**Kick-off: automatic saw blade tubing machine**

Saw blade factories ship finished carbide-tipped blades with clear plastic tube round the teeth. Today people push it on by hand, which is slow and cuts fingers. They order a machine for this from us singly, each for their own range of blades. We plan for 60 a year.

The machine takes bare blades from a stack, covers the teeth all the way round, and stacks the blades again.

- Blades: 100 to 405 mm in diameter, bores 15 to 50 mm, tips up to 4.4 mm wide, up to 3 kg each, often with a film of oil.
- Tube: plain, closed, clear PVC, 7 mm outside with a 0.8 mm wall. It comes in 7.5 kg coils, 385 mm across and 240 mm high, with a 167 mm eye.
- Pace: a blade every 10 s or faster while running, at any diameter.
- No tube may be laid when a blade is missing or two stick together.
- Operators load up to 100 kg of blades at once.
- One person changes the blade size within 15 minutes.
- Floor space: 2.1 m wide and 1.6 m deep, doors shut. Height up to 2.1 m, mass up to 700 kg.
- Supply: 380 V three-phase, 1.2 kW at most, and air at 0.5 MPa.
- An emergency stop must be in reach at the front and at the stacks. If power or air fails, nothing that is held or lifted may drop. The customer adds a fence or light curtain, which must join our stop circuit.

We have the usual shop of a special-machine builder: machining, welding, sheet metal, fitting and wiring. Outside suppliers cast, forge, mould, print, grind, harden, cut gears and coat.

The designer's answer:

**Where the tube meets the teeth**

The hard part is a closed tube that has to open, pass over tips 4.4 mm wide and close behind them. If I slit it early, it springs shut before it reaches the blade. So a plough slits the wall, spreads the slit to 6 mm and stays inside the tube until both lips lie over the teeth. That leaves 0.8 mm on each side of the widest tip.

Either the tool travels round the blade or the blade turns. A travelling tool would wind the tube round the machine, so the blade turns and the tool stands still.

I fix all the tooling to one point, the blade's foremost tooth. The feed line meets it at 30 degrees. Mainly the distance from that tooth to the spindle changes with diameter: (405 − 100)/2 = 152.5 mm. A slide with 162 mm of travel covers it, with 5 mm spare at the large end and 4.5 mm at the small end. A Tr16x4 screw with a handwheel moves the slide and a lever clamps it. A motor would save little, because bore pins and backing discs are changed by hand anyway.

In each cycle the blade first turns 16 degrees and takes the tube's end along. A small air-driven paddle then pins the end, and the spindle makes one turn. The paddle lifts, a knife cuts 60 mm before the rim, and a roller lays the tail. The paddle turns endlessly with the spindle, so its air comes through a rotary union.

**Ten seconds**

With a single station, clamping, wrapping and cutting take about 5.9 s. Exchanging blades adds four gripper strokes of 0.6 s and a swing of 1.2 s, which makes 9.5 s. The clamping head would also stand where the gripper must come down. I therefore use a turntable with two nests, one being wrapped while the other is exchanged. Four nests would need a radius of at least 405/√2 = 286 mm for the blades to pass, and two of them would have no work. Two nests sit at a radius of 240 mm.

A cam indexer turns the table half a turn in 180/140 = 1.3 s and locks it in dwell. Table, nests and two 3 kg blades come to about 1.2 kg m². A peak of some 10 rad/s² asks for 12 N m of the rated 60.

Behind the turntable an arm carries two grippers at right angles. It takes a bare blade and a finished one together, swings 90 degrees and sets both down. With two 3 kg blades the inertia is about 1.1 kg m². Reaching 90 degrees/s in 0.2 s takes 9 N m, and the 50:1 planetary reducer is rated at 25. Two taper roller bearings carry the tipping load.

Suction cups would lose oily, slotted blades when air fails, and plain electromagnets would drop them when power fails. Electro-permanent ring magnets keep their hold in both cases. Their field is 1 mm deep, so that they take one blade, and their 54 mm bore passes over the stack rods.

**Holding the blade still enough**

A 50 mm cylinder clamps the blade with π/4 × 50² × 0.5 = 980 N. At the nest's radius that would load the indexer with 980 × 0.24 = 235 N m, so a post on the table takes most of it. The post's bolt is set 0.3 mm under a foot on the turntable. I estimate 0.19 mm of sag there under the heaviest blade, still to be tested.

The spindle stands 85 mm from the cylinder's axis, and the guide blocks are 62 mm apart in height. The couple is 980 × 85/62 = 1,340 N, shared by two size 15 blocks. A 200 W servo and a 30:1 worm gearbox give the spindle 13 N m. The cylinder's position sensor measures what has been clamped, and with no blade or two the tube is not fed.

**Table, frame and how they are made**

The table is a 12 mm steel plate on welded 60 x 60 x 4 tube. A 20 mm plate would add 1.24 × 1.4 × 0.008 × 7,850 = 109 kg and take the machine to 709 kg. The loads meet the table at a few places, so I put pads under the bridge and the slide. They are faced in one setting after welding. The bridge's feet and head pad are faced together too.

At 60 machines a year no piece repays a mould or a die. Plates, panels and doors are laser-cut, and folded where they need stiffness. Legs, rails and strips are sawn. Shafts, hubs and housings are turned from C45. The turntable and most moving blocks are 6061 aluminium to keep the drives small. Plough and knife are O1 tool steel, and the anvil is brass to spare the knife.

**Stacks and coil**

Each stack tray is rated for 1,200 N. A 5 mm lead ball screw needs 1,200 × 0.005/(2π × 0.9) = 1.1 N m, and the stepper has 4.5. A ball screw runs back under load, so the motor has a brake.

The coil could hang over the bridge, but 7.5 kg would then be lifted to head height. I lay it on a flat reel beside the cabinet, where its 167 mm eye goes over a 165 mm drum whose top is at 1.19 m. The feed draws 0.45 m/s in bursts, and the pull roller gives a steady 0.31. A dancer with 360 mm of travel stores 720 mm between them. The largest blade takes at most about 570 mm from it.

**Buying, wiring and building**

I buy motors, reducers, indexer, cylinders, guides, bearings, magnets and switchgear. The electrics stand on a plate behind the front doors, with the valve manifold on its rear face. Cables reach the head through the right bridge leg. They reach the arm in a slack loop, which is enough for 94 degrees.

The frame is welded and coated first. The lifts go in from below, then the electrical plate, indexer, slide, turntable, column and arm. The bridge and head follow. The head is centred on a nest and then dowelled. Pay-off, shields, panels and doors come last. For service, the knife and plough are reached under one cover held by four screws.

**Check against the brief**

- Blade range: the slide's travel covers it and each gripper is rated for 4 kg; wrapping a 100 mm blade is to be tested. Each bore needs its own pins and supply rod, and each diameter its backing discs; only the set for 355 x 30 is drawn yet.
- Pace: 4.8 s of handling and 2.5 s of wrapping make 7.3 s for a 405 mm blade. To be tested.
- Missing or double blades: provided for by the position sensor; to be tested on the thinnest blades.
- 100 kg stack: met in load, 1,200 N against 981. In height it is missed with lighter blades: 67 of 1.48 kg stand 201 mm, and the lift feeds about 150 by itself.
- Size change in 15 minutes: to be tested.
- Space: met at about 1,840 x 1,440 mm of 2,100 x 1,600. Height: met at 1,900 mm plus levelling, of 2,100.
- Mass: met at 600 kg of 700.
- Supply: built for 380 V and 0.5 MPa. Ratings add up to 1,221 W, but the spindle stands while the table indexes, which leaves 1,021 W. Whether the other 179 W of the 1,200 cover the losses must be worked out, and the losses are to be measured.
- Stops: in reach, one on the operator box at 1.45 m and one between the stacks at 0.71 m, where 0.6 to 1.7 is usual. The customer's fence joins the same channels of the safety relay; the circuit is to be tested.
- Nothing drops: magnets, check valves and brakes provide for it; to be tested.

Weak spots remain. The finished stack sinks 7 mm a blade over 105 mm, so it must be cleared every 15 blades, in under two minutes. The supply holds about 50 blades at 3 mm each, or 33 of the heaviest. Longer stacks need the start button held. Both limits stay open: the buyer must be asked, or guarded trays must let the lifts use their lowest 70 mm by themselves. The trays are open, so the customer's fence matters: without it the machine must not run.

The feed idler presses with 25 to 55 N, so at a friction of 0.5 the roller pushes with only 12 to 27 N. Whether that starts every slit needs a trial; if not, a stiffer plunger must go in. On an oily blade the clamp pad may pass only 980 × 0.2 × 0.0325 = 6 N m. If wrapping takes more, the pad needs a ribbed face. On a 100 mm blade the last 60 mm of tube covers 69 degrees of rim, which the tail roller must lay alone, or the knife must move nearer.

design.py (build123d, millimetres) builds the pieces and their assembly, and ends with product, the parts list, where each made piece names the folder of its shop programs. Its other words: bodies: what moves as one, the first standing still; joins: how the copies of a body hold; joints: a tree, each at 0 in the pose drawn; stops: copies that meet at the end of a range; couples: gears, screws, belts and cables; springs: their two ends; cables: drawn only; order: each copy with the way it comes from, and how far; show: about six seconds of the product at work; carries: the load of its use; yearly: how many are made in a year; spec: the ratings, loads, sizes and flows of such a product; drives: what moves each axis; tools: tool points with their payload. Part 1 of 7:

FILE: design.py
"""Automatic saw blade tubing machine for blades of 100 to 405 mm.

The origin lies on the floor under the middle of the front face; x runs right, y rearward.
Plates are drawn lying flat, turned pieces along z.
"""

import math
from functools import cache

from build123d import *


# Metric coarse threads: pitch, clearance hole, head of the cap screw
PITCH = {3: 0.5, 4: 0.7, 5: 0.8, 6: 1, 8: 1.25, 10: 1.5, 12: 1.75, 16: 2}
CLEAR = {3: 3.4, 4: 4.5, 5: 5.5, 6: 6.6, 8: 9, 10: 11, 12: 13.5}
HEAD = {3: 5.5, 4: 7, 5: 8.5, 6: 10, 8: 13, 10: 16, 12: 18}
LOCK_WASHERS = {3: (3.2, 5.5, 0.45), 4: (4.3, 7, 0.5), 5: (5.3, 9, 0.6), 6: (6.4, 10, 0.7), 8: (8.4, 13, 0.8), 10: (10.5, 16, 1)}  # DIN 9250, for screws with a short grip: bore, diameter, thickness
KEYS = {14: (5, 5, 3), 17: (5, 5, 3), 25: (8, 7, 4)}  # DIN 6885 by shaft: width, height, depth of seat
SLIP = 0.02  # comes off a shaft that is pushed in by hand
TIGHT = 0.01  # goes on a journal for a ball or roller bearing, k5
SHIM = 0.5  # DIN 988, picked at assembly to take the play out of a pair of bearings
DOWELS = {6: (5.98, 6.02), 8: (7.98, 8.02)}  # reamed holes for an ISO 2338 pin: where it is pressed in, and where it slides


def grid(a, b, x=0, y=0):
    """The corners of a rectangle a by b about (x, y)."""
    return [(x + i * a / 2, y + j * b / 2) for i in (-1, 1) for j in (-1, 1)]


def polar(r, degrees, x=0, y=0):
    return x + r * math.cos(math.radians(degrees)), y + r * math.sin(math.radians(degrees))


def ring(d, count, start=45, x=0, y=0):
    """A bolt circle about (x, y)."""
    return [polar(d / 2, start + k * 360 / count, x, y) for k in range(count)]


def moved(points, x=0, y=0):
    return [(a + x, b + y) for a, b in points]


# Cabinet
WIDTH, DEPTH, TABLE_Z, TABLE_T = 1240, 1400, 840, 12
TUBE, TUBE_WALL, TUBE_R, VENT_D = 60, 4, 3, 5
SILL_Z, FOOT_L, FOOT_T, FOOT_BOLT = 92, 130, 16, (0, 65)
UNDER_Z = TABLE_Z - TABLE_T
SPAN_X, SPAN_Y, OPEN_H = WIDTH - 2 * TUBE, DEPTH - 2 * TUBE, UNDER_Z - SILL_Z - 2 * TUBE
OPEN_Z = (UNDER_Z + SILL_Z) / 2
LEG_X, LEG_YS, RAIL_ZS = (WIDTH - TUBE) / 2, (TUBE / 2, DEPTH - TUBE / 2), (SILL_Z + TUBE / 2, UNDER_Z - TUBE / 2)
CROSS_YS = (330, 900)  # cross rails
SHEET, SHEET_R = 1.5, 1.5
DOOR_W, DOOR_H, DOOR_LIP, DOOR_X = 556, 610, 20, 279.5
HINGE_X, HINGE_ZS, HINGE_H, HINGE_LEAF, HINGE_T, KNUCKLE = 559, (-204, 204), 65, 28, 2, 7
HINGE_HOLES = [(17, z) for z in (-22, 0, 22)]
CATCH_X, CATCH_Y, CATCH_HOLES = 70, 32, [(-16, 0), (16, 0)]  # magnetic catches
FAN_AT, FAN_SIZE, GUARD_SIZE, FAN_HOLES = (-172, 204), 120, 125, grid(105, 105)
PANEL_H, PANEL_LIP, PANEL_LIP_H, PANEL_SCREW_Z = OPEN_H - 4, 15, 540, 298
LONG_W, LONG_Y, LONG_SCREWS = 916, 520, (-418, 0, 418)
SHORT_W, SHORT_Y, SHORT_SCREWS = 356, 1160, (-123, 123)
END_SCREWS = (-480, 0, 480)
REAR_STOP_AT = (0, 250)  # a second emergency stop, between the stacks
STRIP_H, STRIP_T = 30, 5
LOUVRE_AT, LOCK_HOLE, LOCK_PLATE, LOCK_CAM = (155, -202), (-225, 10), (28, 90, 4), (64, 18, 3)  # air inlet and lock of the right door
DROP_AT, DROP_D, DROP_STROKE, DROP_PAD, DROP_HOLES = (-30, 27), 8, 15, (46, 55), [(-16, 0), (16, 0)]  # the left door's bolt and its pad, which is 46 wide
ISOLATOR_AT, GLAND_AT, AIR_AT, AIR_GLAND = (-340, 170), (-340, 20), (50, 0), (-120, 0)  # on the right panel
ISOLATOR_HOLES, LOUVRE_SIZE, LOUVRE_HOLES, AIR_HOLES = grid(48, 48), 150, grid(136, 136), [(-35, 45), (35, 45)]

# Electrical plate
ELEC_Y, ELEC_W, ELEC_T = 310, 1000, 4
DRIVER_V, DUCT_V, DIN_V, DUCT_L, DIN_L, SLOT_PITCH = 130, -10, -130, 900, 800, 25
PLUG_H = 10
DRIVERS = {"inverter": (75, 150, 130), "servo": (45, 160, 140), "lift": (52, 150, 97), "feed": (34, 118, 76), "pull": (34, 118, 76), "supply": (64, 160, 115)}
DRIVER_US = {"inverter": [-375], "servo": [-250, -175], "lift": [0, 75], "feed": [150], "pull": [-100], "supply": [275]}
MODULES = {"terminals": (160, 80, 60), "plc": (175, 90, 80), "relay": (25, 90, 110), "supply": (50, 110, 110), "outputs": (44, 90, 75), "contactor": (45, 78, 86), "breaker": (72, 82, 72), "mains": (40, 60, 50)}
MODULE_US = {"terminals": -375, "plc": -200, "relay": -75, "supply": 0, "outputs": 50, "contactor": 100, "breaker": 175, "mains": 275}
DIN_U, DIN_SCREWS, DUCT_SCREWS, FIXING_SLOT = -65, (-385, 115, 350), (-400, 0, 400), 15
VALVES_AT, VALVE_HOLES, EARTH_AT = (375, -130), grid(150, 44), (-470, -215)  # the valves lie behind the plate, apart from the switchgear
CABLE_TIES, CABLE_TIE_SCREW, CABLE_TIE_UP = [(-440, -282), (440, -282)], 12, 7
TABLE_EARTH, PANEL_EARTH, BOX_EARTH = (-434, 180), (-420, 60), (420, 235)
SIGNAL_PORT, VALVE_PORT, HOSE_PORT, PORT_V, PORT_D = (-375, -230), (375, -250), (434, 215), 255, 40
ELEC_PORTS = [(u, PORT_V) for u in (-375, -250, -100, 0, 75, 150)] + [SIGNAL_PORT, VALVE_PORT, HOSE_PORT]

# Turntable and blades
AXIS_Y, NEST_R, TURNTABLE_D, TURNTABLE_T, TURNTABLE_Z = 610, 240, 630, 8, 1026
BLADE_D, BLADE_T, BLADE_BORE, BLADE_TEETH, BLADE_Z = 355, 2, 30, 60, 1055
WORK_Y = AXIS_Y - NEST_R
RIM_Y, TUBE_Z, HOSE_D = WORK_Y - BLADE_D / 2, BLADE_Z + BLADE_T / 2, 7
NEST_AT, NEST_HOLES, TURNTABLE_HOLES = [(0, -NEST_R), (0, NEST_R)], ring(66, 4), ring(60, 6, 0)
PILOT = 3  # a bearing stands so far out of its housing, and centres it
B6004, B6204, B625, B30207 = (20, 42, 12), (20, 47, 14), (5, 16, 5), (35, 72, 18.25)
PLATTER_D, PLATTER_T, NEST_NECK, NEST_H, PIN_H, PIN_SPIGOT = 80, 9, 11, 26, 26, (13, 5)
BACKING_D, BACKING_T, BACKING_BORE, BACKING_WINDOWS = BLADE_D - 25, 6, 50, ring(210, 6)  # the disc under each blade
BLADE_LIFT = 30  # blade and disc are off their pin
NEST_GAP = 1  # shim rings part the two bearings of a nest
NEST_SPAN = 2 * B6004[2] + NEST_GAP
STEADY_AT, STEADY_D, STEADY_H, STEADY_GAP = (-3, AXIS_Y - 298), 20, 155, 0.3  # the gap is set with both nests empty, and stays open under the largest blade
STATION_FEET, STATION_BOLT, TURNTABLE_DOWEL = [(s * STEADY_AT[0], s * (STEADY_AT[1] - AXIS_Y)) for s in (1, -1)], 5, polar(30, 30)
UNDERCUT, STUD_L, TOMMY_D = 2, 10, 4.2

# Cam indexer, reducer and motor, from the turntable's axis on the table
INDEXER_HOLES, INDEXER_FOOT, CAM_AT, CAM_D = grid(84, 190), 18, (45, 75), 18
WORM_AT, REDUCER_X, REDUCER_W, MOTOR_Z = (-130, 5), -94, 72, 14
INDEXER_DOWELS = [(0, -95), (0, 95)]
REDUCER_HOLES = ring(68, 4, 45, *CAM_AT)
FLAG_X, FLAG_T, DWELL_AT = 62, 4, (-8, 75)

# Bridge
BRIDGE_W, BRIDGE_D, BRIDGE_Y, BRIDGE_TOP, BRIDGE_T, BRIDGE_LID = 1020, 80, 180, 1385, 4, 6
PAD_T, SOLE_T, SHOE_T = 14, 15, 19
FACING = {"pad": 1, "foot": 1, "head pad": 3, "slide pad": 2}  # milled off after welding: the table's three pads in one setting, the bridge's feet and head pad in another
SOLE_X, SOLE_SIZE, SHOE_SIZE = 434, (170, 200), (160, 140)
SOLE_HOLES, SHOE_HOLES, SHOE_DOWELS, WIREWAY_D = grid(100, 170), grid(100, 110), [(0, -55), (0, 55)], 40
BRIDGE_Z = TABLE_Z + PAD_T + SOLE_T + SHOE_T
BRIDGE_H = BRIDGE_TOP - BRIDGE_Z
OPENING = [(358, 0), (358, 107), (408, 143), (408, 285), (288, 400), (0, 400)]

# Operator box
BOX_W, BOX_H, BOX_D, BOX_X, BOX_Y = 312, 390, 145, 376, 105
BOX_SEAM, BOX_WINDOW, LEGEND = 13, (256, 360), (30, 45, 0.5)  # the front is a pan of its own, screwed on from inside
BOX_HOLES, BOX_PORT = grid(130, 40, 335, BRIDGE_Y), (460, BRIDGE_Y)  # on the beam
BOX_PLATE = (260, 70, 4)
SCREEN_AT, SCREEN_SIZE, SCREEN_CUT, SCREEN_DEEP, SCREEN_CLIPS = (0, 71), (212, 150), (192, 138), 32, grid(170, 90)
CONTROL_D, CONTROL_PITCH, CONTROL_ROWS = 22.3, 52, (-57, -128)
CONTROLS = [((k - 1.5) * CONTROL_PITCH, v) for v in CONTROL_ROWS for k in range(4)]
BEACON_AT, BEACON_D, BEACON_BASE, BEACON_H = (107, -80), 72, 52, 125
SERVICE_AT, COVER_GLANDS, COVER_HOLES = (6, -34), [(0, 10), (-60, -150)], grid(260, 365)

# Head
HEAD_PAD, HEAD_PAD_Z, HEAD_PAD_HOLES, HEAD_PAD_SLOT = (86, 196, 12), 1340, grid(42, 150), 24
HEAD_DOWELS = [(0, -62), (0, 62)]  # reamed once the spindle is centred on a nest
HEAD_W, BACK_H, BACK_T, BACK_Z = 100, 200, 15, 1338
BACK_Y = BRIDGE_Y + BRIDGE_D / 2 + HEAD_PAD[2]
RAIL_X, RAIL_L, RAIL_Z, RAIL_HOLES, GUIDE_H = 30, 196, 1336, [(0, v) for v in (-90, -30, 30, 90)], 28  # size 15 rails
RUNNER_ZS, RUNNER_HOLES = (1318, 1380), grid(26, 26)
RAM_H, RAM_T, RAM_Z, HEAD_STROKE = 152, 20, 1334, 50
RAM_Y = BACK_Y + BACK_T + GUIDE_H + RAM_T / 2
SHELF_T, SHELF_BOLTS, SHELF_SIDE, SHELF_BACK = 15, [(-30, RAM_Y - WORK_Y), (30, RAM_Y - WORK_Y)], (-50, 30), (50, 65)
SHELF_FRONT, LOW_Z, HIGH_Z = RAM_Y - RAM_T / 2 - WORK_Y, RAM_Z - RAM_H / 2 - SHELF_T, RAM_Z + RAM_H / 2
CHEEK_T, RAM_SIDE = 6, (-54, 15)
CHEEK_HOLES = [(RAM_Y - WORK_Y, v) for v in RAM_SIDE] + [(u, s * (RAM_H + SHELF_T) / 2) for u in SHELF_SIDE for s in (-1, 1)]
CROWN_Z, CROWN_T, CROWN_XS, CYLINDER_HOLES, PLUG_AT, PLUG_LEAN = BACK_Z + BACK_H / 2, 15, (-42, 0, 42), grid(44, 44), (24, -69), 10
GEARBOX_H, GEARBOX_HOLES, GEARBOX_WORM, GEARBOX_FLANGE = 63, grid(54, 82, 0, 13), (30, 32), 62
SERVO_HOLES = ring(70, 4)
QUILL_D, QUILL_H, QUILL_FLANGE, QUILL_LIP, QUILL_HOLES = 58, 52, (90, 10), 5, ring(74, 4)
QUILL_SPAN = QUILL_H - QUILL_LIP + PILOT
JOURNAL = B6204[0] + TIGHT
STUB_D, SLEEVE_D, SLEEVE_L = 14, 28, 84
SLEEVE_FLAT, FLAG_Z = (2, 20), 14  # depth and length of the seat for the jam nut of the home flag
NOSE, SPOOL_NOSE = (17, 38, 29.5, 28), (17, 31, 15.5, 12)  # diameter, shoulder under the bearing, length, length of the key
SLEEVE_KEY, WHEEL_KEY, HUB_KEY = 36, 50, 24  # at the spindle's peak of 39 N m the flanks bear 100 MPa at most in steel, and 62 in bronze
UNION_D, UNION_H, UNION_HOLES, UNION_PORT_R = 62, 20, ring(52.5, 3, 60), 35  # rotary union under the quill
SPINDLE_HOME_AT = (0, -48)
SPINDLE_Z = LOW_Z + PILOT - QUILL_SPAN  # underside of the lower bearing
BELL_D, BELL_H, BELL_HUB, BELL_BOSS, BELL_BORE, BELL_PAD, BELL_HOLES = 76, 43, 20, (28, 10), 54, 3, [(-27, 0), (27, 0)]
BELL_Z = SPINDLE_Z - NOSE[1] - BELL_BOSS[1]
PADDLE_AT, PADDLE_T, PADDLE_REACH, PADDLE_BLOCK, PADDLE_STROKE = (30, -175), 10, 252, 18, 15
PADDLE_SCREWS, QUADRANT_XS, QUADRANT_X, QUADRANT_R = [(-30, -16), (-30, -31)], (-16, 4), -16, 95
FINGER_L, FINGER_T, FINGER_PAD, FINGER_BAND, FINGER_ARC = 45, 6, 6, (0.5, 10), 75  # one pitch of a 24-tooth blade long; it bears so far inside the tips
FINGER_LANDS = 2.3  # the pad meets the tube's lip of 0.8 so far before the cylinder's end, and so presses with all its 90 N
FINGER_Z = 0.8 - FINGER_LANDS - BELL_H - BELL_PAD + FINGER_PAD

# Tool slide
SLIDE_X, SLIDE_W, SLIDE_Y, SLIDE_L, SLIDE_PAD, SLIDE_BASE = 82, 140, 280, 380, 10, 12
SLIDE_Z, ROD_X, ROD_D, SLIDE_RANGE, LEAD = 900, 45, 20, (-30, 132), 4
END_T, END_H, END_BOLT_X, END_SIDE = 20, 66, 23, (-26, 18)
END_Z = TABLE_Z + SLIDE_PAD + SLIDE_BASE
SLIDE_HOLES = grid(2 * END_BOLT_X, SLIDE_L - END_T)
SADDLE_W, SADDLE_H, SADDLE_T, SADDLE_YS, SADDLE_BORE, SADDLE_BOLT, LOCK_AT = 130, 60, 38, (140, 280), 25, (22.5, 26), 6.5
NUT_HOLES = [(0, -17), (0, 17)]
CARRIAGE_Z, CARRIAGE_T, CARRIAGE_Y = SLIDE_Z + SADDLE_H / 2, 12, (128, 322)
CARRIAGE_HOLES = [(s * SADDLE_BOLT[0], y + SADDLE_BOLT[1]) for s in (-1, 1) for y in SADDLE_YS]
UPRIGHT_Y, UPRIGHT_T, UPRIGHT_XS, UPRIGHT_STEP = 148, 16, (-48, 0, 48), 996
WHEEL_D, WHEEL_L, DIAL = 76, 32, (42, 30, 5)
JOURNAL_D, BUSH_COLLAR, THRUST_WASHER = 12, (22, 2), (12.2, 24, 1.5)  # of the lead screw
END_PLAY, SCREW_FLOAT = 0.1, 2  # the front block alone locates the lead screw, with its play set by a shim; the rear shoulder stands off its bush
WHEEL_GAP = THRUST_WASHER[2] + SHIM

# Tool deck, from the blade's foremost point. The feed line runs at FEED_ANGLE through FEED_AT, where the slitter ends;
# that is 1 off the teeth of any blade, and the tube's axis crosses their tips within 3 more.
DECK_Z, DECK_T, DECK_XS, DECK_SHIM, FEED_AT, FEED_ANGLE = 1037, 8, (14, 45, 76), 2, (2, -1), 30
DECK_TOP = DECK_Z + DECK_T
DECK_STEP_Y = -7
DECK = [(-228, -57, 4), (-212, -57, 4), (-212, -42, 4), (-104, -42, 8), (-104, -96, 6), (-4, -96, 8), (36, -150, 6), (116, -104, 6), (116, 0, 6), (-32, 0, 8), (-44, DECK_STEP_Y, 8), (-128, DECK_STEP_Y, 8), (-148, -28, 8), (-228, -28, 4)]


def feed(u, v):
    """A point so far along and across the feed line."""
    return polar(v, FEED_ANGLE + 90, *polar(u, FEED_ANGLE, *FEED_AT))


NIP_U, KNIFE_U, FEED_GUIDE_US, SHOE_US = -92, -60, (-77.5, -66), (-54, -6)  # the tube is nowhere unguided for more than 15
ROLLER_AT, IDLER_AT, ANVIL_AT, CUTTER_AT = feed(NIP_U, -17), feed(NIP_U, 9), feed(KNIFE_U, 8.7), feed(KNIFE_U + 31, -54)
PIVOT_AT, PINCH_T, PLUNGER_AT, PLUNGER_BLOCK, PLUNGER_UP, PLUNGER_SCREWS = (-124, -25), 8, (-95, -19), (30, 14, 14), 6.5, [(-10, 0), (10, 0)]
PINCH_PAD_Y, ANVIL_D, ANVIL_PIN, GUARD_T = -29, 10, 8, 3
FEED_ROLLER, PULL_ROLLER, IDLER_LIFT, STEPPER_HOLES = (35, 8), (80, 10), 8.5, grid(47.14, 47.14)
CHANNEL, SHOE_SCREWS, FEED_GUIDE_SCREWS = 7.6, [(-44, -10), (-20, -10)], [(sum(FEED_GUIDE_US) / 2, v) for v in (9, 17.5)]
KNIFE_SIZE, KNIFE_T, BEVEL = (48.7, 17), 2, 25
SLITTER_T, SLITTER_BEVEL, SLITTER_BACK, SLITTER_HOLES = 6, 16, -2.2, [(-27.5, 8.6), (-21.5, 8)]  # carbide tips are 2.4 to 4.4 wide
CUT_STROKE = 19  # the knife lands on the anvil 1 before its cylinder ends
TWIN_W, TWIN_H, TWIN_STROKE, TWIN_HOLES, TWIN_TOP, TWIN_FACE, TWIN_SIDE = 62, 25, 20, [(-28, 0), (-72, 0)], [(-42, 0), (-58, 0)], (-10, 10), (-5, 5)
PRESS_AT, PRESS_ROLLER, PRESS_T, LEDGE_T, LEDGE_XS, LEDGE_SLOT = (172, -30), (33, -9), 5, 8, (104, 134), 3
PRESS_Z = UPRIGHT_STEP + LEDGE_T
HANGER_AT, HANGER, HANGER_XS, HANGER_AXLE, PULLEY_W = (-160, -36), (28, 14, 18), (-9, 9), 9, 11.6
GUIDE_UP, GUIDE_POST_H, DECK_GUIDE, TABLE_GUIDE = 11, 34, (-220, -49), (-515, 372)  # eyes that lead the tube
CLIP_UP, SLIDE_CLIP_Y, COLUMN_CLIP_Z, ARM_CLIP = 85, 250, 1138, (58, 45)  # clips that hold the cables

# Column and arm
COLUMN_Y, ARM_R, COLUMN_D, COLUMN_BORE, PEDESTAL_WALL = 1180, 330, 95, 63, 5
BASE_D, BASE_T, BASE_HOLES, JOINT_D, JOINT_T, JOINT_Z, JOINT_HOLES = 210, 25, ring(170, 4), 170, 12, 1038, ring(140, 4)
COLUMN_TOP, COLUMN_SEAT, GUSSET, CAP_T, CAP_HOLES = 1228, 78, (37, 75, 8), 8, ring(82, 6, 0)
PLANET_HOLES, PLANET_PILOT, PLANET_L, PLANET_RATIO, HOME_Z, HOME_R = ring(52, 4), 40, 80, 50, 1196, 57
REGISTER, REGISTER_D, BELLOWS, BELLOWS_BORE, BELLOWS_GRIP, BELLOWS_Z = 2, COLUMN_D + 0.05, (56, 64), 20, 21, JOINT_Z + 17  # the tube's recess in its flange, and the coupling
KEYHOLE_D, KEYHOLE_Z, KEYHOLE_WAY = 18, BELLOWS_Z + 10, 135  # a key reaches the coupling's lower clamp through it
ARM_RANGE, BUFFER_R, BUFFER, STOP_LUG = (-2, 92), 59, (20, 22), (23, 66, 8)  # the arm works from 0 to 90
HUB_Z, HUB_T, HUB_BORE, HUB_SPIGOT, HUB_HOLES = 1240, 18, 25, 44, ring(70, 4)
BASE_DOWELS, JOINT_DOWELS, HUB_DOWEL = ring(170, 2, 0), ring(140, 2, 22.5), (35, 0)
ARM_T, ARM_W, ARM_L, ARM_WAYS, LIFTER_R, LIFTER_RODS, LIFTER_STROKE = 15, 64, 215, (180, 270), 145, 50, 125
ARM_TOP = HUB_Z + HUB_T + ARM_T
LIFTER_HOLES, LIFTER_FOOT, LIFTER_DROP = grid(60, 38), [(-25, 0), (25, 0)], 56
FORK_TIE_R, LEAD_LOOP = 200, 125  # a tie on each fork holds the magnet's lead, whose loop stands so far aside and takes the stroke
CARRIER_T, MAGNET_SIZE, MAGNET_HOLES = 10, (90, 54, 22), ring(72, 3, 0)
FLOAT, SPRING_D, SPRING_WIRE, SPRING_COILS, SPRING_FREE, SPRING_SEAT = 6, 9, 0.8, 4, 16, 7  # each magnet floats on three springs, 17 to 51 N in all

# Stack lifts
STACKS = [(-ARM_R, COLUMN_Y), (ARM_R, COLUMN_Y)]
SUPPLY_H, RECEIVING_H, TRAY_D, TRAY_T, TRAY_Z, LIFT_RANGE = 325, 222, 360, 6, 937, (-70, 195)
PUSH_AT, PUSH_D, BUSH_L, BUSH_HOLES = [(0, -70), (0, 70)], 20, 80, ring(43, 4)
YOKE_T, YOKE_Z, BALL_NUT_HOLES, BALL_LEAD = 15, UNDER_Z - BUSH_L - LIFT_RANGE[1], ring(38, 4), 5
POST_AT, POST, LIFT_PLATE_Z, LIFT_PLATE_T, LIFT_HOME = [(-62, 0), (62, 0)], 25, 440, 12, (-1, 95)
SUPPORT_HOLES, LIFT_MOTOR_HOLES, SPACER_L = ring(44, 4), grid(69.6, 69.6), 68
SWITCH_HOLES = [(0, -4), (0, 7)]

# Pay-off, from the table's left edge at the front of its deck
PAYOFF_X, PAYOFF_Y, PAYOFF_T, PAYOFF_L, PAYOFF_OUT, PAYOFF_IN = -WIDTH / 2, 770, 10, 405, 160, 95
PAYOFF_HOLES = [(u, v) for u in (20, 76) for v in (30, 375)]
BEAM_H, APRON_H, SPOOL_AT, SPOOL_ARM_T = 62, 24, (-245, 360), 12
SPOOL_Z = TABLE_Z - BEAM_H + SPOOL_ARM_T
REEL_Z, REEL_D, REEL_T, REEL_HOLES, DRUM_D, DRUM_H = SPOOL_Z + 95, 560, 5, ring(60, 4), 165, 296
SPOOL_STUB, DRAG_AT = SPOOL_NOSE[0], (-140, 385)
COIL_D, COIL_H, TOP_FLANGE_D = 385, 238, 470
PULL_AT, PULL_X, PULL_T, PULL_HOLES, PULL_GUIDE = (50, 44), -24, 6, ring(70, 4), (94, 86)
PINCH_AT, PINCH_PIVOT, PINCH_PAD, PINCH_PLUNGER = (0, 48.5), (26, 54), 55, (-10, 65)  # from the pull roller's axis; the plunger presses with 35 to 76 N at the nip
NIP_GUARD, NIP_GUARD_AT = (66, 50, 24), (6, 51)
LEAD_IN_AT, LEAD_IN_X, LEAD_IN_T = (86, -30), -19, 12  # this pulley turns the tube into the plane of the dancer's
HOOD, HOOD_X, HOOD_SCREWS = (220, 88, 76), -142, [(-132, 41), (-48, 41)]
DANCER_AT, DANCER_RODS, DANCER_L, DANCER_Z, DANCER_TRAVEL = (-42, 130), (-20, 20), 602, 304, 360
DANCER_W, DANCER_D, DANCER_H, DANCER_AXLE, DANCER_PULLEY, KEEPER_Z, KEEPER_DEEP = 66, 20, 54, 32, (44, 29), 6, 11  # a pin 1 under the flanges keeps a slack tube in the groove
VANE_T, VANE_ZS, VANE_HOLES = 2, (-80, 93), [(-6.5, 22), (6.5, 22)]  # it covers the lower switch for the last 60 of the fall, and the upper one for the last 20 of the rise
STOP_H, TIE_T, TIE_YS, RETURN_AT, CORNER_AT = 38, 10, (-7, 7), (-32, 99), (24, 84)
TIE_Z = TABLE_Z - DANCER_L - TIE_T
SENSOR_POSTS, SENSOR_AIMS, SENSOR_Z, SENSOR_POST_D, SENSOR_POST_H = [(54, 114), (-110, 1350)], (-47, -120), 1115, 14, 340

# Shields round the turntable: first and last angle, height, and where the lugs stand
SHIELD_R, SHIELD_T, LUG_T, LUG_R = 510, 2, 5, 493
LEFT_SHIELD, RIGHT_SHIELD = (152, 208, 240, (158, 180, 202)), (-28, 18, 125, (-22, -5, 12))


# Places and features that recur

WAYS = {"+z": ((1, 0, 0), (0, 0, 1)), "-z": ((1, 0, 0), (0, 0, -1)), "+x": ((0, 1, 0), (1, 0, 0)), "-x": ((0, -1, 0), (-1, 0, 0)), "+y": ((-1, 0, 0), (0, 1, 0)), "-y": ((1, 0, 0), (0, -1, 0))}
CUT, HANGING, STANDING = Mode.SUBTRACT, (Align.CENTER, Align.CENTER, Align.MAX), (Align.CENTER, Align.CENTER, Align.MIN)


def at(way, level, point=(0, 0)):
    """A place on the face that looks that way at that level; point gives the other two coordinates, in the order x, y, z."""
    origin = list(point)
    origin.insert("xyz".index(way[1]), level)
    return Location(Plane(origin, *WAYS[way]))


def on(way, level, points=((0, 0),)):
    return [at(way, level, point) for point in points]


def under(frames, places):
    """The places, carried by one frame or by each of several."""
    return [frame * place for frame in (frames if isinstance(frames, list) else [frames]) for place in places]


def block(x, y, z, mode=Mode.ADD):
    """A box; each side is a span, or a size about the middle."""
    spans = [side if isinstance(side, tuple) else (-side / 2, side / 2) for side in (x, y, z)]
    with Locations(tuple(sum(span) / 2 for span in spans)):
        Box(*(abs(b - a) for a, b in spans), mode=mode)


def boss(d, start, end, points=((0, 0),), axis="z", mode=Mode.ADD):
    with Locations(*on("+" + axis, min(start, end), points)):
        Cylinder(d / 2, abs(end - start), align=STANDING, mode=mode)


def holes(places, d, depth):
    with Locations(*places):
        Cylinder(d / 2, depth, align=HANGING, mode=CUT)


def tapped(places, m, depth):
    """Blind threads; the core hole runs three pitches deeper."""
    holes(places, m, depth)
    holes(places, round(m - PITCH[m] + 0.01, 1), depth + 3 * PITCH[m])


def countersunk(places, m, depth):
    """For ISO 10642 heads."""
    holes(places, CLEAR[m], depth)
    with Locations(*places):
        Cone(m / 2, 1.12 * m, 0.62 * m, align=HANGING, mode=CUT)


def counterbored(places, m, depth):
    holes(places, CLEAR[m], depth)
    holes(places, HEAD[m] + 1, m + 1)


def seats(places, d, depth):
    """Bored seats with a lead-in of 0.5."""
    holes(places, d, depth)
    with Locations(*places):
        Cone(d / 2, d / 2 + 0.5, 0.5, align=HANGING, mode=CUT)


def outline(points, plane=Plane.XY):
    """A face through corners (x, y) or (x, y, radius)."""
    with BuildSketch(plane, mode=Mode.PRIVATE) as sketch:
        Polygon(*[p[:2] for p in points], align=None)
        for x, y, r in (p for p in points if len(p) == 3):
            fillet(sketch.vertices().sort_by_distance((x, y, 0))[0], r)
    face = sketch.sketch.face()
    return face if face.normal_at().dot(plane.z_dir) > 0 else -face


def half_section(points):
    """The face that is turned about z: corners (diameter, z) or (diameter, z, chamfer)."""
    corners = [Vector(p[0] / 2, p[1]) for p in points]
    broken = []
    for k, (corner, p) in enumerate(zip(corners, points)):
        beside = corners[k - 1], corners[(k + 1) % len(corners)]
        broken += [corner + (other - corner).normalized() * p[2] for other in beside] if len(p) == 3 else [corner]
    return outline([(p.X, p.Y) for p in broken], Plane.XZ)


def band(points, t, r, plane=Plane.XY):
    """The section of a folded strip, t thick to the left of the line, with the inside radius r."""
    line = [Vector(*p) for p in points]
    ways = [(b - a).normalized() for a, b in zip(line, line[1:])]
    near, far = [], []
    for p, a, b in zip(line, ways[:1] + ways, ways + ways[-1:]):
        q = p + Vector(-a.Y - b.Y, a.X + b.X) * (t / (1 + a.dot(b)))
        turn = a.cross(b).Z
        radii = [(), ()] if abs(turn) < 1e-6 else [(r + t,), (r,)] if turn > 0 else [(r,), (r + t,)]
        near.append((p.X, p.Y, *radii[0]))
        far.append((q.X, q.Y, *radii[1]))
    return outline(near + far[::-1], plane)


def pan(w, h, lip, sides, length=None):
    """Sheet with its face at z = 0 and lips folded down on the sides named (l, r, t, b); where lips meet, the corner closes."""
    bend = SHEET + SHEET_R
    x = (-w / 2 + bend * ("l" in sides), w / 2 - bend * ("r" in sides))
    y = (-h / 2 + bend * ("b" in sides), h / 2 - bend * ("t" in sides))
    block(x, y, (-SHEET, 0))
    for side in sides:
        upright, sign = side in "lr", 1 if side in "rt" else -1
        edge, (start, end) = (w / 2, (-length / 2, length / 2) if length else y) if upright else (h / 2, x)
        plane = Plane((0, start, 0), (1, 0, 0), (0, -1, 0)) if upright else Plane((start, 0, 0), (0, 1, 0), (1, 0, 0))
        line = [(sign * (edge - bend - 5), 0), (sign * edge, 0), (sign * edge, -lip)]
        extrude(band(line[::-sign], SHEET, SHEET_R, plane), end - start, dir=(0, 1, 0) if upright else (1, 0, 0))
        closing = [(SHEET_R - 0.2) * (other in sides) for other in ("bt" if upright else "lr")]
        wall, run = (sign * (edge - SHEET), sign * edge), (start - closing[0], end + closing[1])
        block(*((wall, run) if upright else (run, wall)), (-lip, -bend))


def keyseat(d, z, length):
    """For a DIN 6885 key toward +x, with its middle at z."""
    width, _, deep = KEYS[d]
    with BuildSketch(Plane.YZ.offset(d / 2 - deep), mode=Mode.PRIVATE) as slot:
        with Locations((0, z)):
            SlotOverall(length, width, rotation=90)
    extrude(slot.sketch, d, mode=CUT)


def keyway(d, start, end):
    width, high, deep = KEYS[d]
    block((0, d / 2 + high - deep + 0.3), width, (start, end), CUT)


def threads(places, m, depth, male=False, pitch=None):
    """The threads of a piece, for its list: they run from each place against its z."""
    return [{"male": male, "d": m, "pitch": pitch or PITCH[m], "from": list(p.position), "to": list((p * Pos(0, 0, -depth)).position)} for p in places]


# Cabinet


def frame_tube(length, drilled=()):
    """Square tube along z, with a vent for the welding."""
    with BuildPart() as tube:
        with BuildSketch():
            RectangleRounded(TUBE, TUBE, TUBE_R)
            Rectangle(TUBE - 2 * TUBE_WALL, TUBE - 2 * TUBE_WALL, mode=CUT)
        extrude(amount=length / 2, both=True)
        holes(on("+y", TUBE / 2, [(0, length / 4)]), VENT_D, TUBE_WALL)
        if drilled:
            holes(drilled, 4, TUBE_WALL)
    return tube.part


LEG_L, LEG_Z = UNDER_Z - FOOT_T, (UNDER_Z + FOOT_T) / 2


def front_leg(side):
    return frame_tube(LEG_L, on("-y", -TUBE / 2, [(side * (HINGE_X + u - LEG_X), OPEN_Z + z + v - LEG_Z) for z in HINGE_ZS for u, v in HINGE_HOLES]))


@cache
def make_left_leg():
    return front_leg(-1)


@cache
def make_right_leg():
    return front_leg(1)


@cache
def make_rear_leg():
    return frame_tube(LEG_L)


@cache
def make_side_rail():
    return frame_tube(SPAN_Y)


@cache
def make_cross_rail():
    return frame_tube(SPAN_X)


@cache
def make_sill():
    """The cross rail under the doors, tapped for their catches and drilled for the drop bolt."""
    with BuildPart() as sill:
        add(frame_tube(SPAN_X, on("-x", -TUBE / 2, [(CATCH_Y - TUBE / 2, s * CATCH_X + u) for s in (-1, 1) for u, _ in CATCH_HOLES])))
        holes(on("-x", -TUBE / 2, [(DROP_AT[1] - TUBE / 2, DROP_AT[0])]), DROP_D + 1, TUBE_WALL)
    return sill.part


@cache
def make_foot():
    with BuildPart() as foot:
        block(TUBE, (-TUBE / 2, FOOT_L - TUBE / 2), (0, FOOT_T))
        holes(on("+z", FOOT_T, [FOOT_BOLT]), 16, FOOT_T)  # for the levelling bolt
    return foot.part


def strip(length, height, points):
    """Flat bar along x, tapped M5 for a panel."""
    with BuildPart() as bar:
        block(length, height, (0, STRIP_T))
        holes(on("+z", STRIP_T, points), 5, STRIP_T)
    return bar.part


STRIP_Z = (OPEN_H - STRIP_H) / 2


@cache
def make_side_strip():
    ys = [LONG_Y + u for u in LONG_SCREWS] + [SHORT_Y + u for u in SHORT_SCREWS]
    return strip(SPAN_Y - 20, STRIP_H, [(y - DEPTH / 2, PANEL_SCREW_Z - STRIP_Z) for y in ys])


@cache
def make_end_strip():
    return strip(SPAN_X - 20, STRIP_H, [(x, PANEL_SCREW_Z - STRIP_Z) for x in END_SCREWS])


@cache
def make_bolt_pad():
    return strip(DROP_PAD[0], STRIP_H, DROP_HOLES)


SOLES = [(-SOLE_X, BRIDGE_Y), (SOLE_X, BRIDGE_Y)]
LUGS = LEFT_SHIELD[3] + RIGHT_SHIELD[3]
HOSE_PORTS = [(0, COLUMN_Y + 132), (215, 420), (-505, 960), (-110, 1310)]  # cable ways
TABLE_STUDS = {10: STACKS + [STEADY_AT], 8: SENSOR_POSTS[1:]}
TABLE_DOWELS = moved(INDEXER_DOWELS, 0, AXIS_Y) + moved(BASE_DOWELS, 0, COLUMN_Y)


@cache
def make_table():
    """Its origin lies under the middle of its front edge."""
    push = [(x + u, y + v) for x, y in STACKS for u, v in PUSH_AT]
    taps = {
        12: [p for sole in SOLES for p in moved(SOLE_HOLES, *sole)],
        10: moved(INDEXER_HOLES, 0, AXIS_Y) + moved(BASE_HOLES, 0, COLUMN_Y) + TABLE_STUDS[10],
        8: moved(SLIDE_HOLES, SLIDE_X, SLIDE_Y) + moved(PAYOFF_HOLES, PAYOFF_X, PAYOFF_Y) + TABLE_STUDS[8],
        6: [polar(LUG_R, a, 0, AXIS_Y) for a in LUGS] + [TABLE_EARTH],
        5: [p for rod in push for p in moved(BUSH_HOLES, *rod)],
    }
    with BuildPart() as table:
        with BuildSketch():
            with Locations((0, DEPTH / 2)):
                RectangleRounded(WIDTH, DEPTH, TUBE_R)
            for d, points in ((150, moved([WORM_AT], 0, AXIS_Y)), (85, [(0, COLUMN_Y)]), (WIREWAY_D, SOLES[1:] + HOSE_PORTS[:2]), (PUSH_D + 2, push + HOSE_PORTS[2:])):
                with Locations(*points):
                    Circle(d / 2, mode=CUT)
        extrude(amount=TABLE_T)
        for m, points in taps.items():
            holes(on("+z", TABLE_T, points), m, TABLE_T)
        holes(on("+z", TABLE_T, [TABLE_GUIDE]), CLEAR[6], TABLE_T)
        holes(on("+z", TABLE_T, TABLE_DOWELS), DOWELS[8][0], TABLE_T)
        holes(on("+z", TABLE_T, moved(SENSOR_POSTS[:1], PAYOFF_X, PAYOFF_Y)), CLEAR[8], TABLE_T)
        countersunk(on("+z", TABLE_T, [p for stack in STACKS for p in moved(POST_AT, *stack)]), 10, TABLE_T)
    return table.part


def door_holes(side):
    return [(side * (HINGE_X - u - DOOR_X), z + v) for z in HINGE_ZS for u, v in HINGE_HOLES]


@cache
def make_left_door():
    with BuildPart() as door:
        pan(DOOR_W, DOOR_H, DOOR_LIP, "lrtb")
        holes(on("+z", 0, door_holes(-1) + moved(FAN_HOLES, *FAN_AT)), CLEAR[4], SHEET)
        holes(on("+z", 0, [FAN_AT]), FAN_SIZE - 5, SHEET)
    return door.part


@cache
def make_right_door():
    with BuildPart() as door:
        pan(DOOR_W, DOOR_H, DOOR_LIP, "lrtb")
        holes(on("+z", 0, door_holes(1) + moved(LOUVRE_HOLES, *LOUVRE_AT)), CLEAR[4], SHEET)
        holes(on("+z", 0, [LOCK_HOLE]), CONTROL_D, SHEET)
        with BuildSketch():
            with Locations(LOUVRE_AT):
                RectangleRounded(LOUVRE_SIZE - 26, LOUVRE_SIZE - 26, 4)
        extrude(amount=-SHEET, mode=CUT)
    return door.part


def panel_holes(us):
    return [(u, s * PANEL_SCREW_Z) for u in us for s in (-1, 1)]


def panel(width, us):
    with BuildPart() as sheet:
        pan(width, PANEL_H, PANEL_LIP, "lr", PANEL_LIP_H)
        holes(on("+z", 0, panel_holes(us)), CLEAR[5], SHEET)
    return sheet.part


TIE_HOLES = [(LONG_Y - PAYOFF_Y - DANCER_AT[1] + v, TIE_Z + TIE_T / 2 - OPEN_Z) for v in TIE_YS]


@cache
def make_left_panel():
    with BuildPart() as sheet:
        add(panel(LONG_W, LONG_SCREWS))
        holes(on("+z", 0, TIE_HOLES), CLEAR[6], SHEET)  # wide, as the dancer hangs from a welded deck
    return sheet.part


@cache
def make_short_panel():
    return panel(SHORT_W, SHORT_SCREWS)


@cache
def make_rear_panel():
    with BuildPart() as sheet:
        add(panel(SPAN_X - 4, END_SCREWS))
        holes(on("+z", 0, [REAR_STOP_AT]), CONTROL_D, SHEET)
    return sheet.part


@cache
def make_right_panel():
    """With the isolator, the mains gland and the filter regulator."""
    with BuildPart() as sheet:
        add(panel(LONG_W, LONG_SCREWS))
        holes(on("+z", 0, [PANEL_EARTH]), CLEAR[6], SHEET)
        holes(on("+z", 0, [ISOLATOR_AT, GLAND_AT, AIR_GLAND]), CONTROL_D, SHEET)
        holes(on("+z", 0, moved(ISOLATOR_HOLES, *ISOLATOR_AT) + moved(AIR_HOLES, *AIR_AT)), CLEAR[4], SHEET)
    return sheet.part


def driver_holes(kind):
    return [(0, s * (DRIVERS[kind][1] / 2 + 15)) for s in (-1, 1)]


DRIVER_SCREWS = [p for kind, us in DRIVER_US.items() for u in us for p in moved(driver_holes(kind), u, DRIVER_V)]
RAIL_SCREWS = [(DIN_U + u, DIN_V) for u in DIN_SCREWS]
DUCT_POINTS = [(u, DUCT_V) for u in DUCT_SCREWS]
CABLE_TIE_POINTS = moved(CABLE_TIES, 0, CABLE_TIE_SCREW)


@cache
def make_electrical_plate():
    with BuildPart() as plate:
        with BuildSketch():
            RectangleRounded(ELEC_W, PANEL_H, 5)
            with Locations(*ELEC_PORTS):
                Circle(PORT_D / 2, mode=CUT)
        extrude(amount=ELEC_T)
        holes(on("+z", ELEC_T, panel_holes(END_SCREWS)), CLEAR[5], ELEC_T)
        holes(on("+z", ELEC_T, [EARTH_AT]), CLEAR[6], ELEC_T)
        holes(on("+z", ELEC_T, DRIVER_SCREWS + RAIL_SCREWS + DUCT_POINTS + CABLE_TIE_POINTS + moved(VALVE_HOLES, *VALVES_AT)), 4, ELEC_T)
    return plate.part


FLOOR_L = CROSS_YS[0] - 1.5 * TUBE


@cache
def make_cabinet_floor():
    with BuildPart() as floor:  # shuts the electrical compartment from below
        block(SPAN_X, FLOOR_L, (-2, 0))
    return floor.part


def shield(first, last, height, _):
    """Rolled about the turntable's axis."""
    with BuildPart() as sheet:
        revolve(outline([(SHIELD_R - SHIELD_T, 0), (SHIELD_R, 0), (SHIELD_R, height), (SHIELD_R - SHIELD_T, height)], Plane.XZ), Axis.Z, last - first)
    return sheet.part


@cache
def make_left_shield():
    return shield(*LEFT_SHIELD)


@cache
def make_right_shield():
    return shield(*RIGHT_SHIELD)


@cache
def make_shield_lug():
    with BuildPart() as lug:
        with BuildSketch():
            RectangleRounded(40, 30, 4)
            with Locations((-LUG_R, 0)):
                Circle(SHIELD_R - SHIELD_T, mode=Mode.INTERSECT)
            Circle(CLEAR[6] / 2, mode=CUT)
        extrude(amount=LUG_T)
    return lug.part


# Bridge and operator box


@cache
def make_bridge_pad():
    with BuildPart() as pad:
        with BuildSketch():
            Rectangle(*SOLE_SIZE)
            Circle(WIREWAY_D / 2, mode=CUT)
        extrude(amount=PAD_T)
        holes(on("+z", PAD_T, SOLE_HOLES), CLEAR[12], PAD_T)
        holes(on("+z", PAD_T, SHOE_DOWELS), DOWELS[8][1], PAD_T)
    return pad.part


@cache
def make_sole_plate():
    with BuildPart() as sole:
        with BuildSketch():
            RectangleRounded(*SOLE_SIZE, 2)
            Circle(WIREWAY_D / 2, mode=CUT)
        extrude(amount=SOLE_T)
        holes(on("+z", SOLE_T, SOLE_HOLES), CLEAR[12], SOLE_T)
        holes(on("+z", SOLE_T, SHOE_HOLES), 12, SOLE_T)
        holes(on("+z", SOLE_T, SHOE_DOWELS), DOWELS[8][0], SOLE_T)
    return sole.part


@cache
def make_bridge_foot():
    with BuildPart() as foot:
        with BuildSketch():
            RectangleRounded(*SHOE_SIZE, 2)
            Circle(WIREWAY_D / 2, mode=CUT)
        extrude(amount=SHOE_T)
        holes(on("+z", SHOE_T, SHOE_HOLES), CLEAR[12], SHOE_T)
        holes(on("+z", SHOE_T, SHOE_DOWELS), DOWELS[8][1], SHOE_T)
    return foot.part


BAND_W = BRIDGE_D - 2 * BRIDGE_T


@cache
def make_bridge_face():
    half = [(BRIDGE_W / 2, BRIDGE_H), (BRIDGE_W / 2, 0), OPENING[0], *[(x, y, 6) for x, y in OPENING[1:-1]]]
    with BuildPart() as face:
        extrude(outline(half + [(-p[0], *p[1:]) for p in half[::-1]]), BRIDGE_T)
    return face.part


@cache
def make_bridge_band():
    """One half of the lining of the opening."""
    with BuildPart() as lining:
        extrude(band(OPENING[::-1], BRIDGE_T, BRIDGE_T), BAND_W / 2, both=True)
    return lining.part


@cache
def make_bridge_side():
    with BuildPart() as side:
        block(BAND_W, (0, BRIDGE_H - BRIDGE_LID), (0, BRIDGE_T))
    return side.part


@cache
def make_bridge_lid():
    with BuildPart() as lid:
        block(BRIDGE_W, BAND_W, (0, BRIDGE_LID))
        holes(on("+z", BRIDGE_LID, moved(BOX_HOLES, 0, -BRIDGE_Y)), 6, BRIDGE_LID)
        holes(on("+z", BRIDGE_LID, moved([BOX_PORT], 0, -BRIDGE_Y)), WIREWAY_D, BRIDGE_LID)
    return lid.part


@cache
def make_head_pad():
    with BuildPart() as pad:
        with BuildSketch():
            RectangleRounded(*HEAD_PAD[:2], 2)
            with Locations(*HEAD_PAD_HOLES):
                SlotOverall(HEAD_PAD_SLOT, CLEAR[8], rotation=90, mode=CUT)
        extrude(amount=HEAD_PAD[2])
        holes(on("+z", HEAD_PAD[2], HEAD_DOWELS), DOWELS[6][1], HEAD_PAD[2])
    return pad.part


@cache
def make_box_front():
    with BuildPart() as front:
        pan(BOX_W, BOX_H, BOX_SEAM - 1, "lrtb")
        with BuildSketch():
            with Locations(SCREEN_AT):
                Rectangle(*SCREEN_CUT)
            with Locations(*CONTROLS):
                Circle(CONTROL_D / 2)
        extrude(amount=-SHEET, mode=CUT)
    return front.part


BOX_STRIP_H = 22
FRONT_STRIP_U = BOX_W / 2 - SHEET - BOX_STRIP_H / 2
FRONT_HOLES = grid(2 * FRONT_STRIP_U, 2 * COVER_HOLES[-1][0])


@cache
def make_operator_box():
    """z = 0 is the face that the front is screwed to."""
    with BuildPart() as box:
        pan(BOX_W, BOX_H, BOX_D - BOX_SEAM, "lrtb")
        with BuildSketch():
            RectangleRounded(*BOX_WINDOW, 8)
        extrude(amount=-SHEET, mode=CUT)
        holes(on("+z", 0, FRONT_HOLES), CLEAR[5], SHEET)
        holes(on("+y", BOX_H / 2, moved([BEACON_AT], 0, BOX_SEAM)) + on("-x", -BOX_W / 2, moved([SERVICE_AT], 0, BOX_SEAM)), CONTROL_D, SHEET)
        holes(on("-y", -BOX_H / 2, [(x - BOX_X, BOX_Y + BOX_SEAM - y) for x, y in BOX_HOLES + [BOX_EARTH]]), CLEAR[6], SHEET)
        holes(on("-y", -BOX_H / 2, [(BOX_PORT[0] - BOX_X, BOX_Y + BOX_SEAM - BOX_PORT[1])]), WIREWAY_D, SHEET)
    return box.part


@cache
def make_box_plate():
    with BuildPart() as plate:  # clamps the floor of the box on the beam
        with BuildSketch():
            RectangleRounded(*BOX_PLATE[:2], 4)
        extrude(amount=BOX_PLATE[2])
        holes(on("+z", BOX_PLATE[2], moved(BOX_HOLES, -BOX_X, -BRIDGE_Y)), CLEAR[6], BOX_PLATE[2])
        holes(on("+z", BOX_PLATE[2], moved([BOX_PORT], -BOX_X, -BRIDGE_Y)), WIREWAY_D, BOX_PLATE[2])
    return plate.part


@cache
def make_box_strip():
    return strip(BOX_W - 12, BOX_STRIP_H, [(u, 0) for u, v in COVER_HOLES if v > 0])


@cache
def make_box_cover():
    with BuildPart() as cover:
        with BuildSketch():
            RectangleRounded(BOX_W - 2 * SHEET - 1, BOX_H - 2 * SHEET - 1, 2)
            with Locations(*COVER_HOLES):
                Circle(CLEAR[5] / 2, mode=CUT)
            with Locations(*COVER_GLANDS):
                Circle(CONTROL_D / 2, mode=CUT)
        extrude(amount=SHEET)
    return cover.part

# Turntable


@cache
def make_turntable():
    with BuildPart() as plate:
        Cylinder(TURNTABLE_D / 2, TURNTABLE_T, align=STANDING)
        seats(on("-z", 0), 30, TURNTABLE_T)  # on the indexer's spigot
        holes(on("+z", TURNTABLE_T, TURNTABLE_HOLES), CLEAR[6], TURNTABLE_T)
        holes(on("+z", TURNTABLE_T, [TURNTABLE_DOWEL]), DOWELS[6][0], TURNTABLE_T)
        holes(on("+z", TURNTABLE_T, STATION_FEET), 8, TURNTABLE_T)  # each station has its own foot, set just over the steady bolt
        holes(on("+z", TURNTABLE_T, NEST_AT), B6004[1] - 5, TURNTABLE_T)
        seats(on("-z", 0, NEST_AT), B6004[1], PILOT)
        countersunk(on("+z", TURNTABLE_T, [p for nest in NEST_AT for p in moved(NEST_HOLES, *nest)]), 5, TURNTABLE_T)
    return plate.part


@cache
def make_nest_housing():
    """It hangs under the turntable and holds two 6004 bearings."""
    d, seat = B6004[1], NEST_SPAN - PILOT
    with BuildPart() as housing:
        revolve(half_section([(d, 0, 0.5), (80, 0, 0.5), (80, -8, 0.5), (52, -8), (52, -NEST_H, 0.5), (d - 5, -NEST_H), (d - 5, -seat), (d, -seat)]), Axis.Z)
        holes(on("+z", 0, NEST_HOLES), 5, 8)
    return housing.part


NEST_L = PLATTER_T + NEST_NECK + NEST_SPAN - 0.5


@cache
def make_nest_spindle():
    """The backing disc lies on its platter, at z = 0."""
    neck, (spigot, deep) = -PLATTER_T - NEST_NECK, PIN_SPIGOT
    with BuildPart() as spindle:
        revolve(half_section([(0, -deep - 0.5), (spigot, -deep - 0.5), (spigot, 0, 0.5), (PLATTER_D, 0, 0.5), (PLATTER_D, -PLATTER_T, 0.5), (26, -PLATTER_T), (26, neck), (B6004[0] + TIGHT, neck), (B6004[0] + TIGHT, -NEST_L, 0.5), (0, -NEST_L)]), Axis.Z)
        tapped(on("+z", -deep - 0.5), 6, 14)
        tapped(on("-z", -NEST_L), 8, 16)
    return spindle.part


@cache
def make_bore_pin():
    """For a bore of 30; it is changed, with the supply rod, for other bores from 15 to 50."""
    d, collar, (spigot, deep) = BLADE_BORE - 0.08, BACKING_BORE - 0.6, PIN_SPIGOT
    with BuildPart() as pin:
        revolve(half_section([(0, -deep), (spigot - SLIP, -deep, 0.5), (spigot - SLIP, 0), (collar, 0), (collar, BACKING_T - 1, 0.5), (d, BACKING_T - 1), (d, BACKING_T + 5), (18, PIN_H), (0, PIN_H)]), Axis.Z)
        counterbored(on("+z", PIN_H), 6, PIN_H + deep)
    return pin.part


@cache
def make_backing_disc():
    """The paddle's lower jaw: it is clamped with the blade, ends 12.5 inside the teeth, and is changed with the blade's size. Its windows break an oil film."""
    with BuildPart() as disc:
        with BuildSketch():
            Circle(BACKING_D / 2)
            with Locations(*BACKING_WINDOWS):
                Circle(20, mode=CUT)
        extrude(amount=BACKING_T)
        holes(on("+z", BACKING_T), BACKING_BORE, BACKING_T)
    return disc.part


def stud_post(d, height, m, tip=1):
    """A round post that is screwed into a plate by a bar through its cross hole; z = 0 is its shoulder."""
    core, stud = m - 1.4 * PITCH[m], m + UNDERCUT
    with BuildPart() as post:
        revolve(half_section([(0, -stud), (m, -stud, 1), (m, -UNDERCUT), (core, -UNDERCUT), (core, 0), (d, 0), (d, height, tip), (0, height)]), Axis.Z)
        holes(on("+x", d / 2, [(0, height - 35)]), TOMMY_D, d)
    return post.part


@cache
def make_steady_post():
    with BuildPart() as post:  # its bolt takes the clamp force from the foot of the front station
        add(stud_post(STEADY_D, STEADY_H, 10))
        tapped(on("+z", STEADY_H), 10, 20)
    return post.part


@cache
def make_dwell_flag():
    with BuildPart() as flag:
        with BuildSketch():
            Circle(16)
            with Locations((-12, 0)):
                RectangleRounded(26, 20, 3)
            Circle(CLEAR[6] / 2, mode=CUT)
        extrude(amount=FLAG_T)
    return flag.part


# Head

BACK_RAILS = [p for s in (-1, 1) for p in moved(RAIL_HOLES, s * RAIL_X, RAIL_Z - BACK_Z)]


@cache
def make_head_back():
    """Drawn from behind, with the rails on its upper face."""
    with BuildPart() as back:
        block(HEAD_W, BACK_H, (0, BACK_T))
        holes(on("+z", BACK_T, moved(HEAD_PAD_HOLES, 0, HEAD_PAD_Z - BACK_Z)), 8, BACK_T)
        holes(on("+z", BACK_T, moved(HEAD_DOWELS, 0, HEAD_PAD_Z - BACK_Z)), DOWELS[6][0], BACK_T)
        counterbored(on("-z", 0, BACK_RAILS), 5, BACK_T)
        tapped(on("+y", BACK_H / 2, [(x, BACK_T / 2) for x in CROWN_XS]), 8, 17)
    return back.part


CROWN_SCREWS = [(x, BACK_Y + BACK_T / 2 - RAM_Y) for x in CROWN_XS]


@cache
def make_head_crown():
    """It carries the cylinder, whose axis is the origin, and the plug of the conduit."""
    with BuildPart() as crown:
        extrude(outline([(-54, -62, 3), (-6, -62, 6), (-6, -90, 6), (74, -90, 6), (74, 33, 3), (-54, 33, 3)]), CROWN_T)
        holes(on("+z", CROWN_T), 27, CROWN_T)
        holes(on("+z", CROWN_T, CYLINDER_HOLES), CLEAR[6], CROWN_T)
        holes(on("+z", CROWN_T, CROWN_SCREWS), CLEAR[8], CROWN_T)
        holes(on("+z", CROWN_T, [PLUG_AT]), 16, CROWN_T)
    return crown.part


RUNNERS = [(s * RAIL_X, z) for s in (-1, 1) for z in RUNNER_ZS]
RAM_HOLES = [p for x, z in RUNNERS for p in moved(RUNNER_HOLES, x, z - RAM_Z)]


@cache
def make_ram_plate():
    with BuildPart() as ram:
        block(HEAD_W, RAM_H, RAM_T)
        holes(on("+z", RAM_T / 2, RAM_HOLES), CLEAR[4], RAM_T)
        ends = [(x, 0) for x, _ in SHELF_BOLTS]
        tapped(on("+y", RAM_H / 2, ends) + on("-y", -RAM_H / 2, ends), 8, 17)
        tapped(on("+y", RAM_H / 2), 12, 20)
        sides = [(v, 0) for v in RAM_SIDE]
        tapped(on("+x", HEAD_W / 2, sides) + on("-x", -HEAD_W / 2, sides), 5, 12)
    return ram.part


def head_shelf(back):
    """About the spindle's axis."""
    with BuildPart() as shelf:
        block(HEAD_W, (SHELF_FRONT, back), (0, SHELF_T))
        holes(on("+z", SHELF_T, SHELF_BOLTS), CLEAR[8], SHELF_T)
        sides = [(v, SHELF_T / 2) for v in SHELF_SIDE]
        tapped(on("+x", HEAD_W / 2, sides) + on("-x", -HEAD_W / 2, sides), 5, 12)
    return shelf.part


@cache
def make_quill_shelf():
    with BuildPart() as shelf:
        add(head_shelf(SHELF_BACK[0]))
        holes(on("+z", SHELF_T), B6204[1] - 6, SHELF_T)
        seats(on("-z", 0), B6204[1], PILOT + SHIM)
        holes(on("+z", SHELF_T, QUILL_HOLES), 6, SHELF_T)
        tapped(on("+z", SHELF_T, moved(SWITCH_HOLES, *SPINDLE_HOME_AT)), 3, 8)
    return shelf.part


@cache
def make_gearbox_shelf():
    with BuildPart() as shelf:
        add(head_shelf(SHELF_BACK[1]))
        holes(on("+z", SHELF_T), 22, SHELF_T)
        holes(on("+z", SHELF_T, [(0, RAM_Y - WORK_Y)]), CLEAR[12], SHELF_T)
        holes(on("+z", SHELF_T, GEARBOX_HOLES), 6, SHELF_T)
    return shelf.part


@cache
def make_head_cheek():
    with BuildPart() as cheek:
        with BuildSketch():
            with Locations(((SHELF_FRONT + SHELF_BACK[0]) / 2, 0)):
                RectangleRounded(SHELF_BACK[0] - SHELF_FRONT, RAM_H + 2 * SHELF_T, 3)
            with Locations((-12, 0)):
                RectangleRounded(76, 130, 12, mode=CUT)
            with Locations(*CHEEK_HOLES):
                Circle(CLEAR[5] / 2, mode=CUT)
        extrude(amount=CHEEK_T)
    return cheek.part
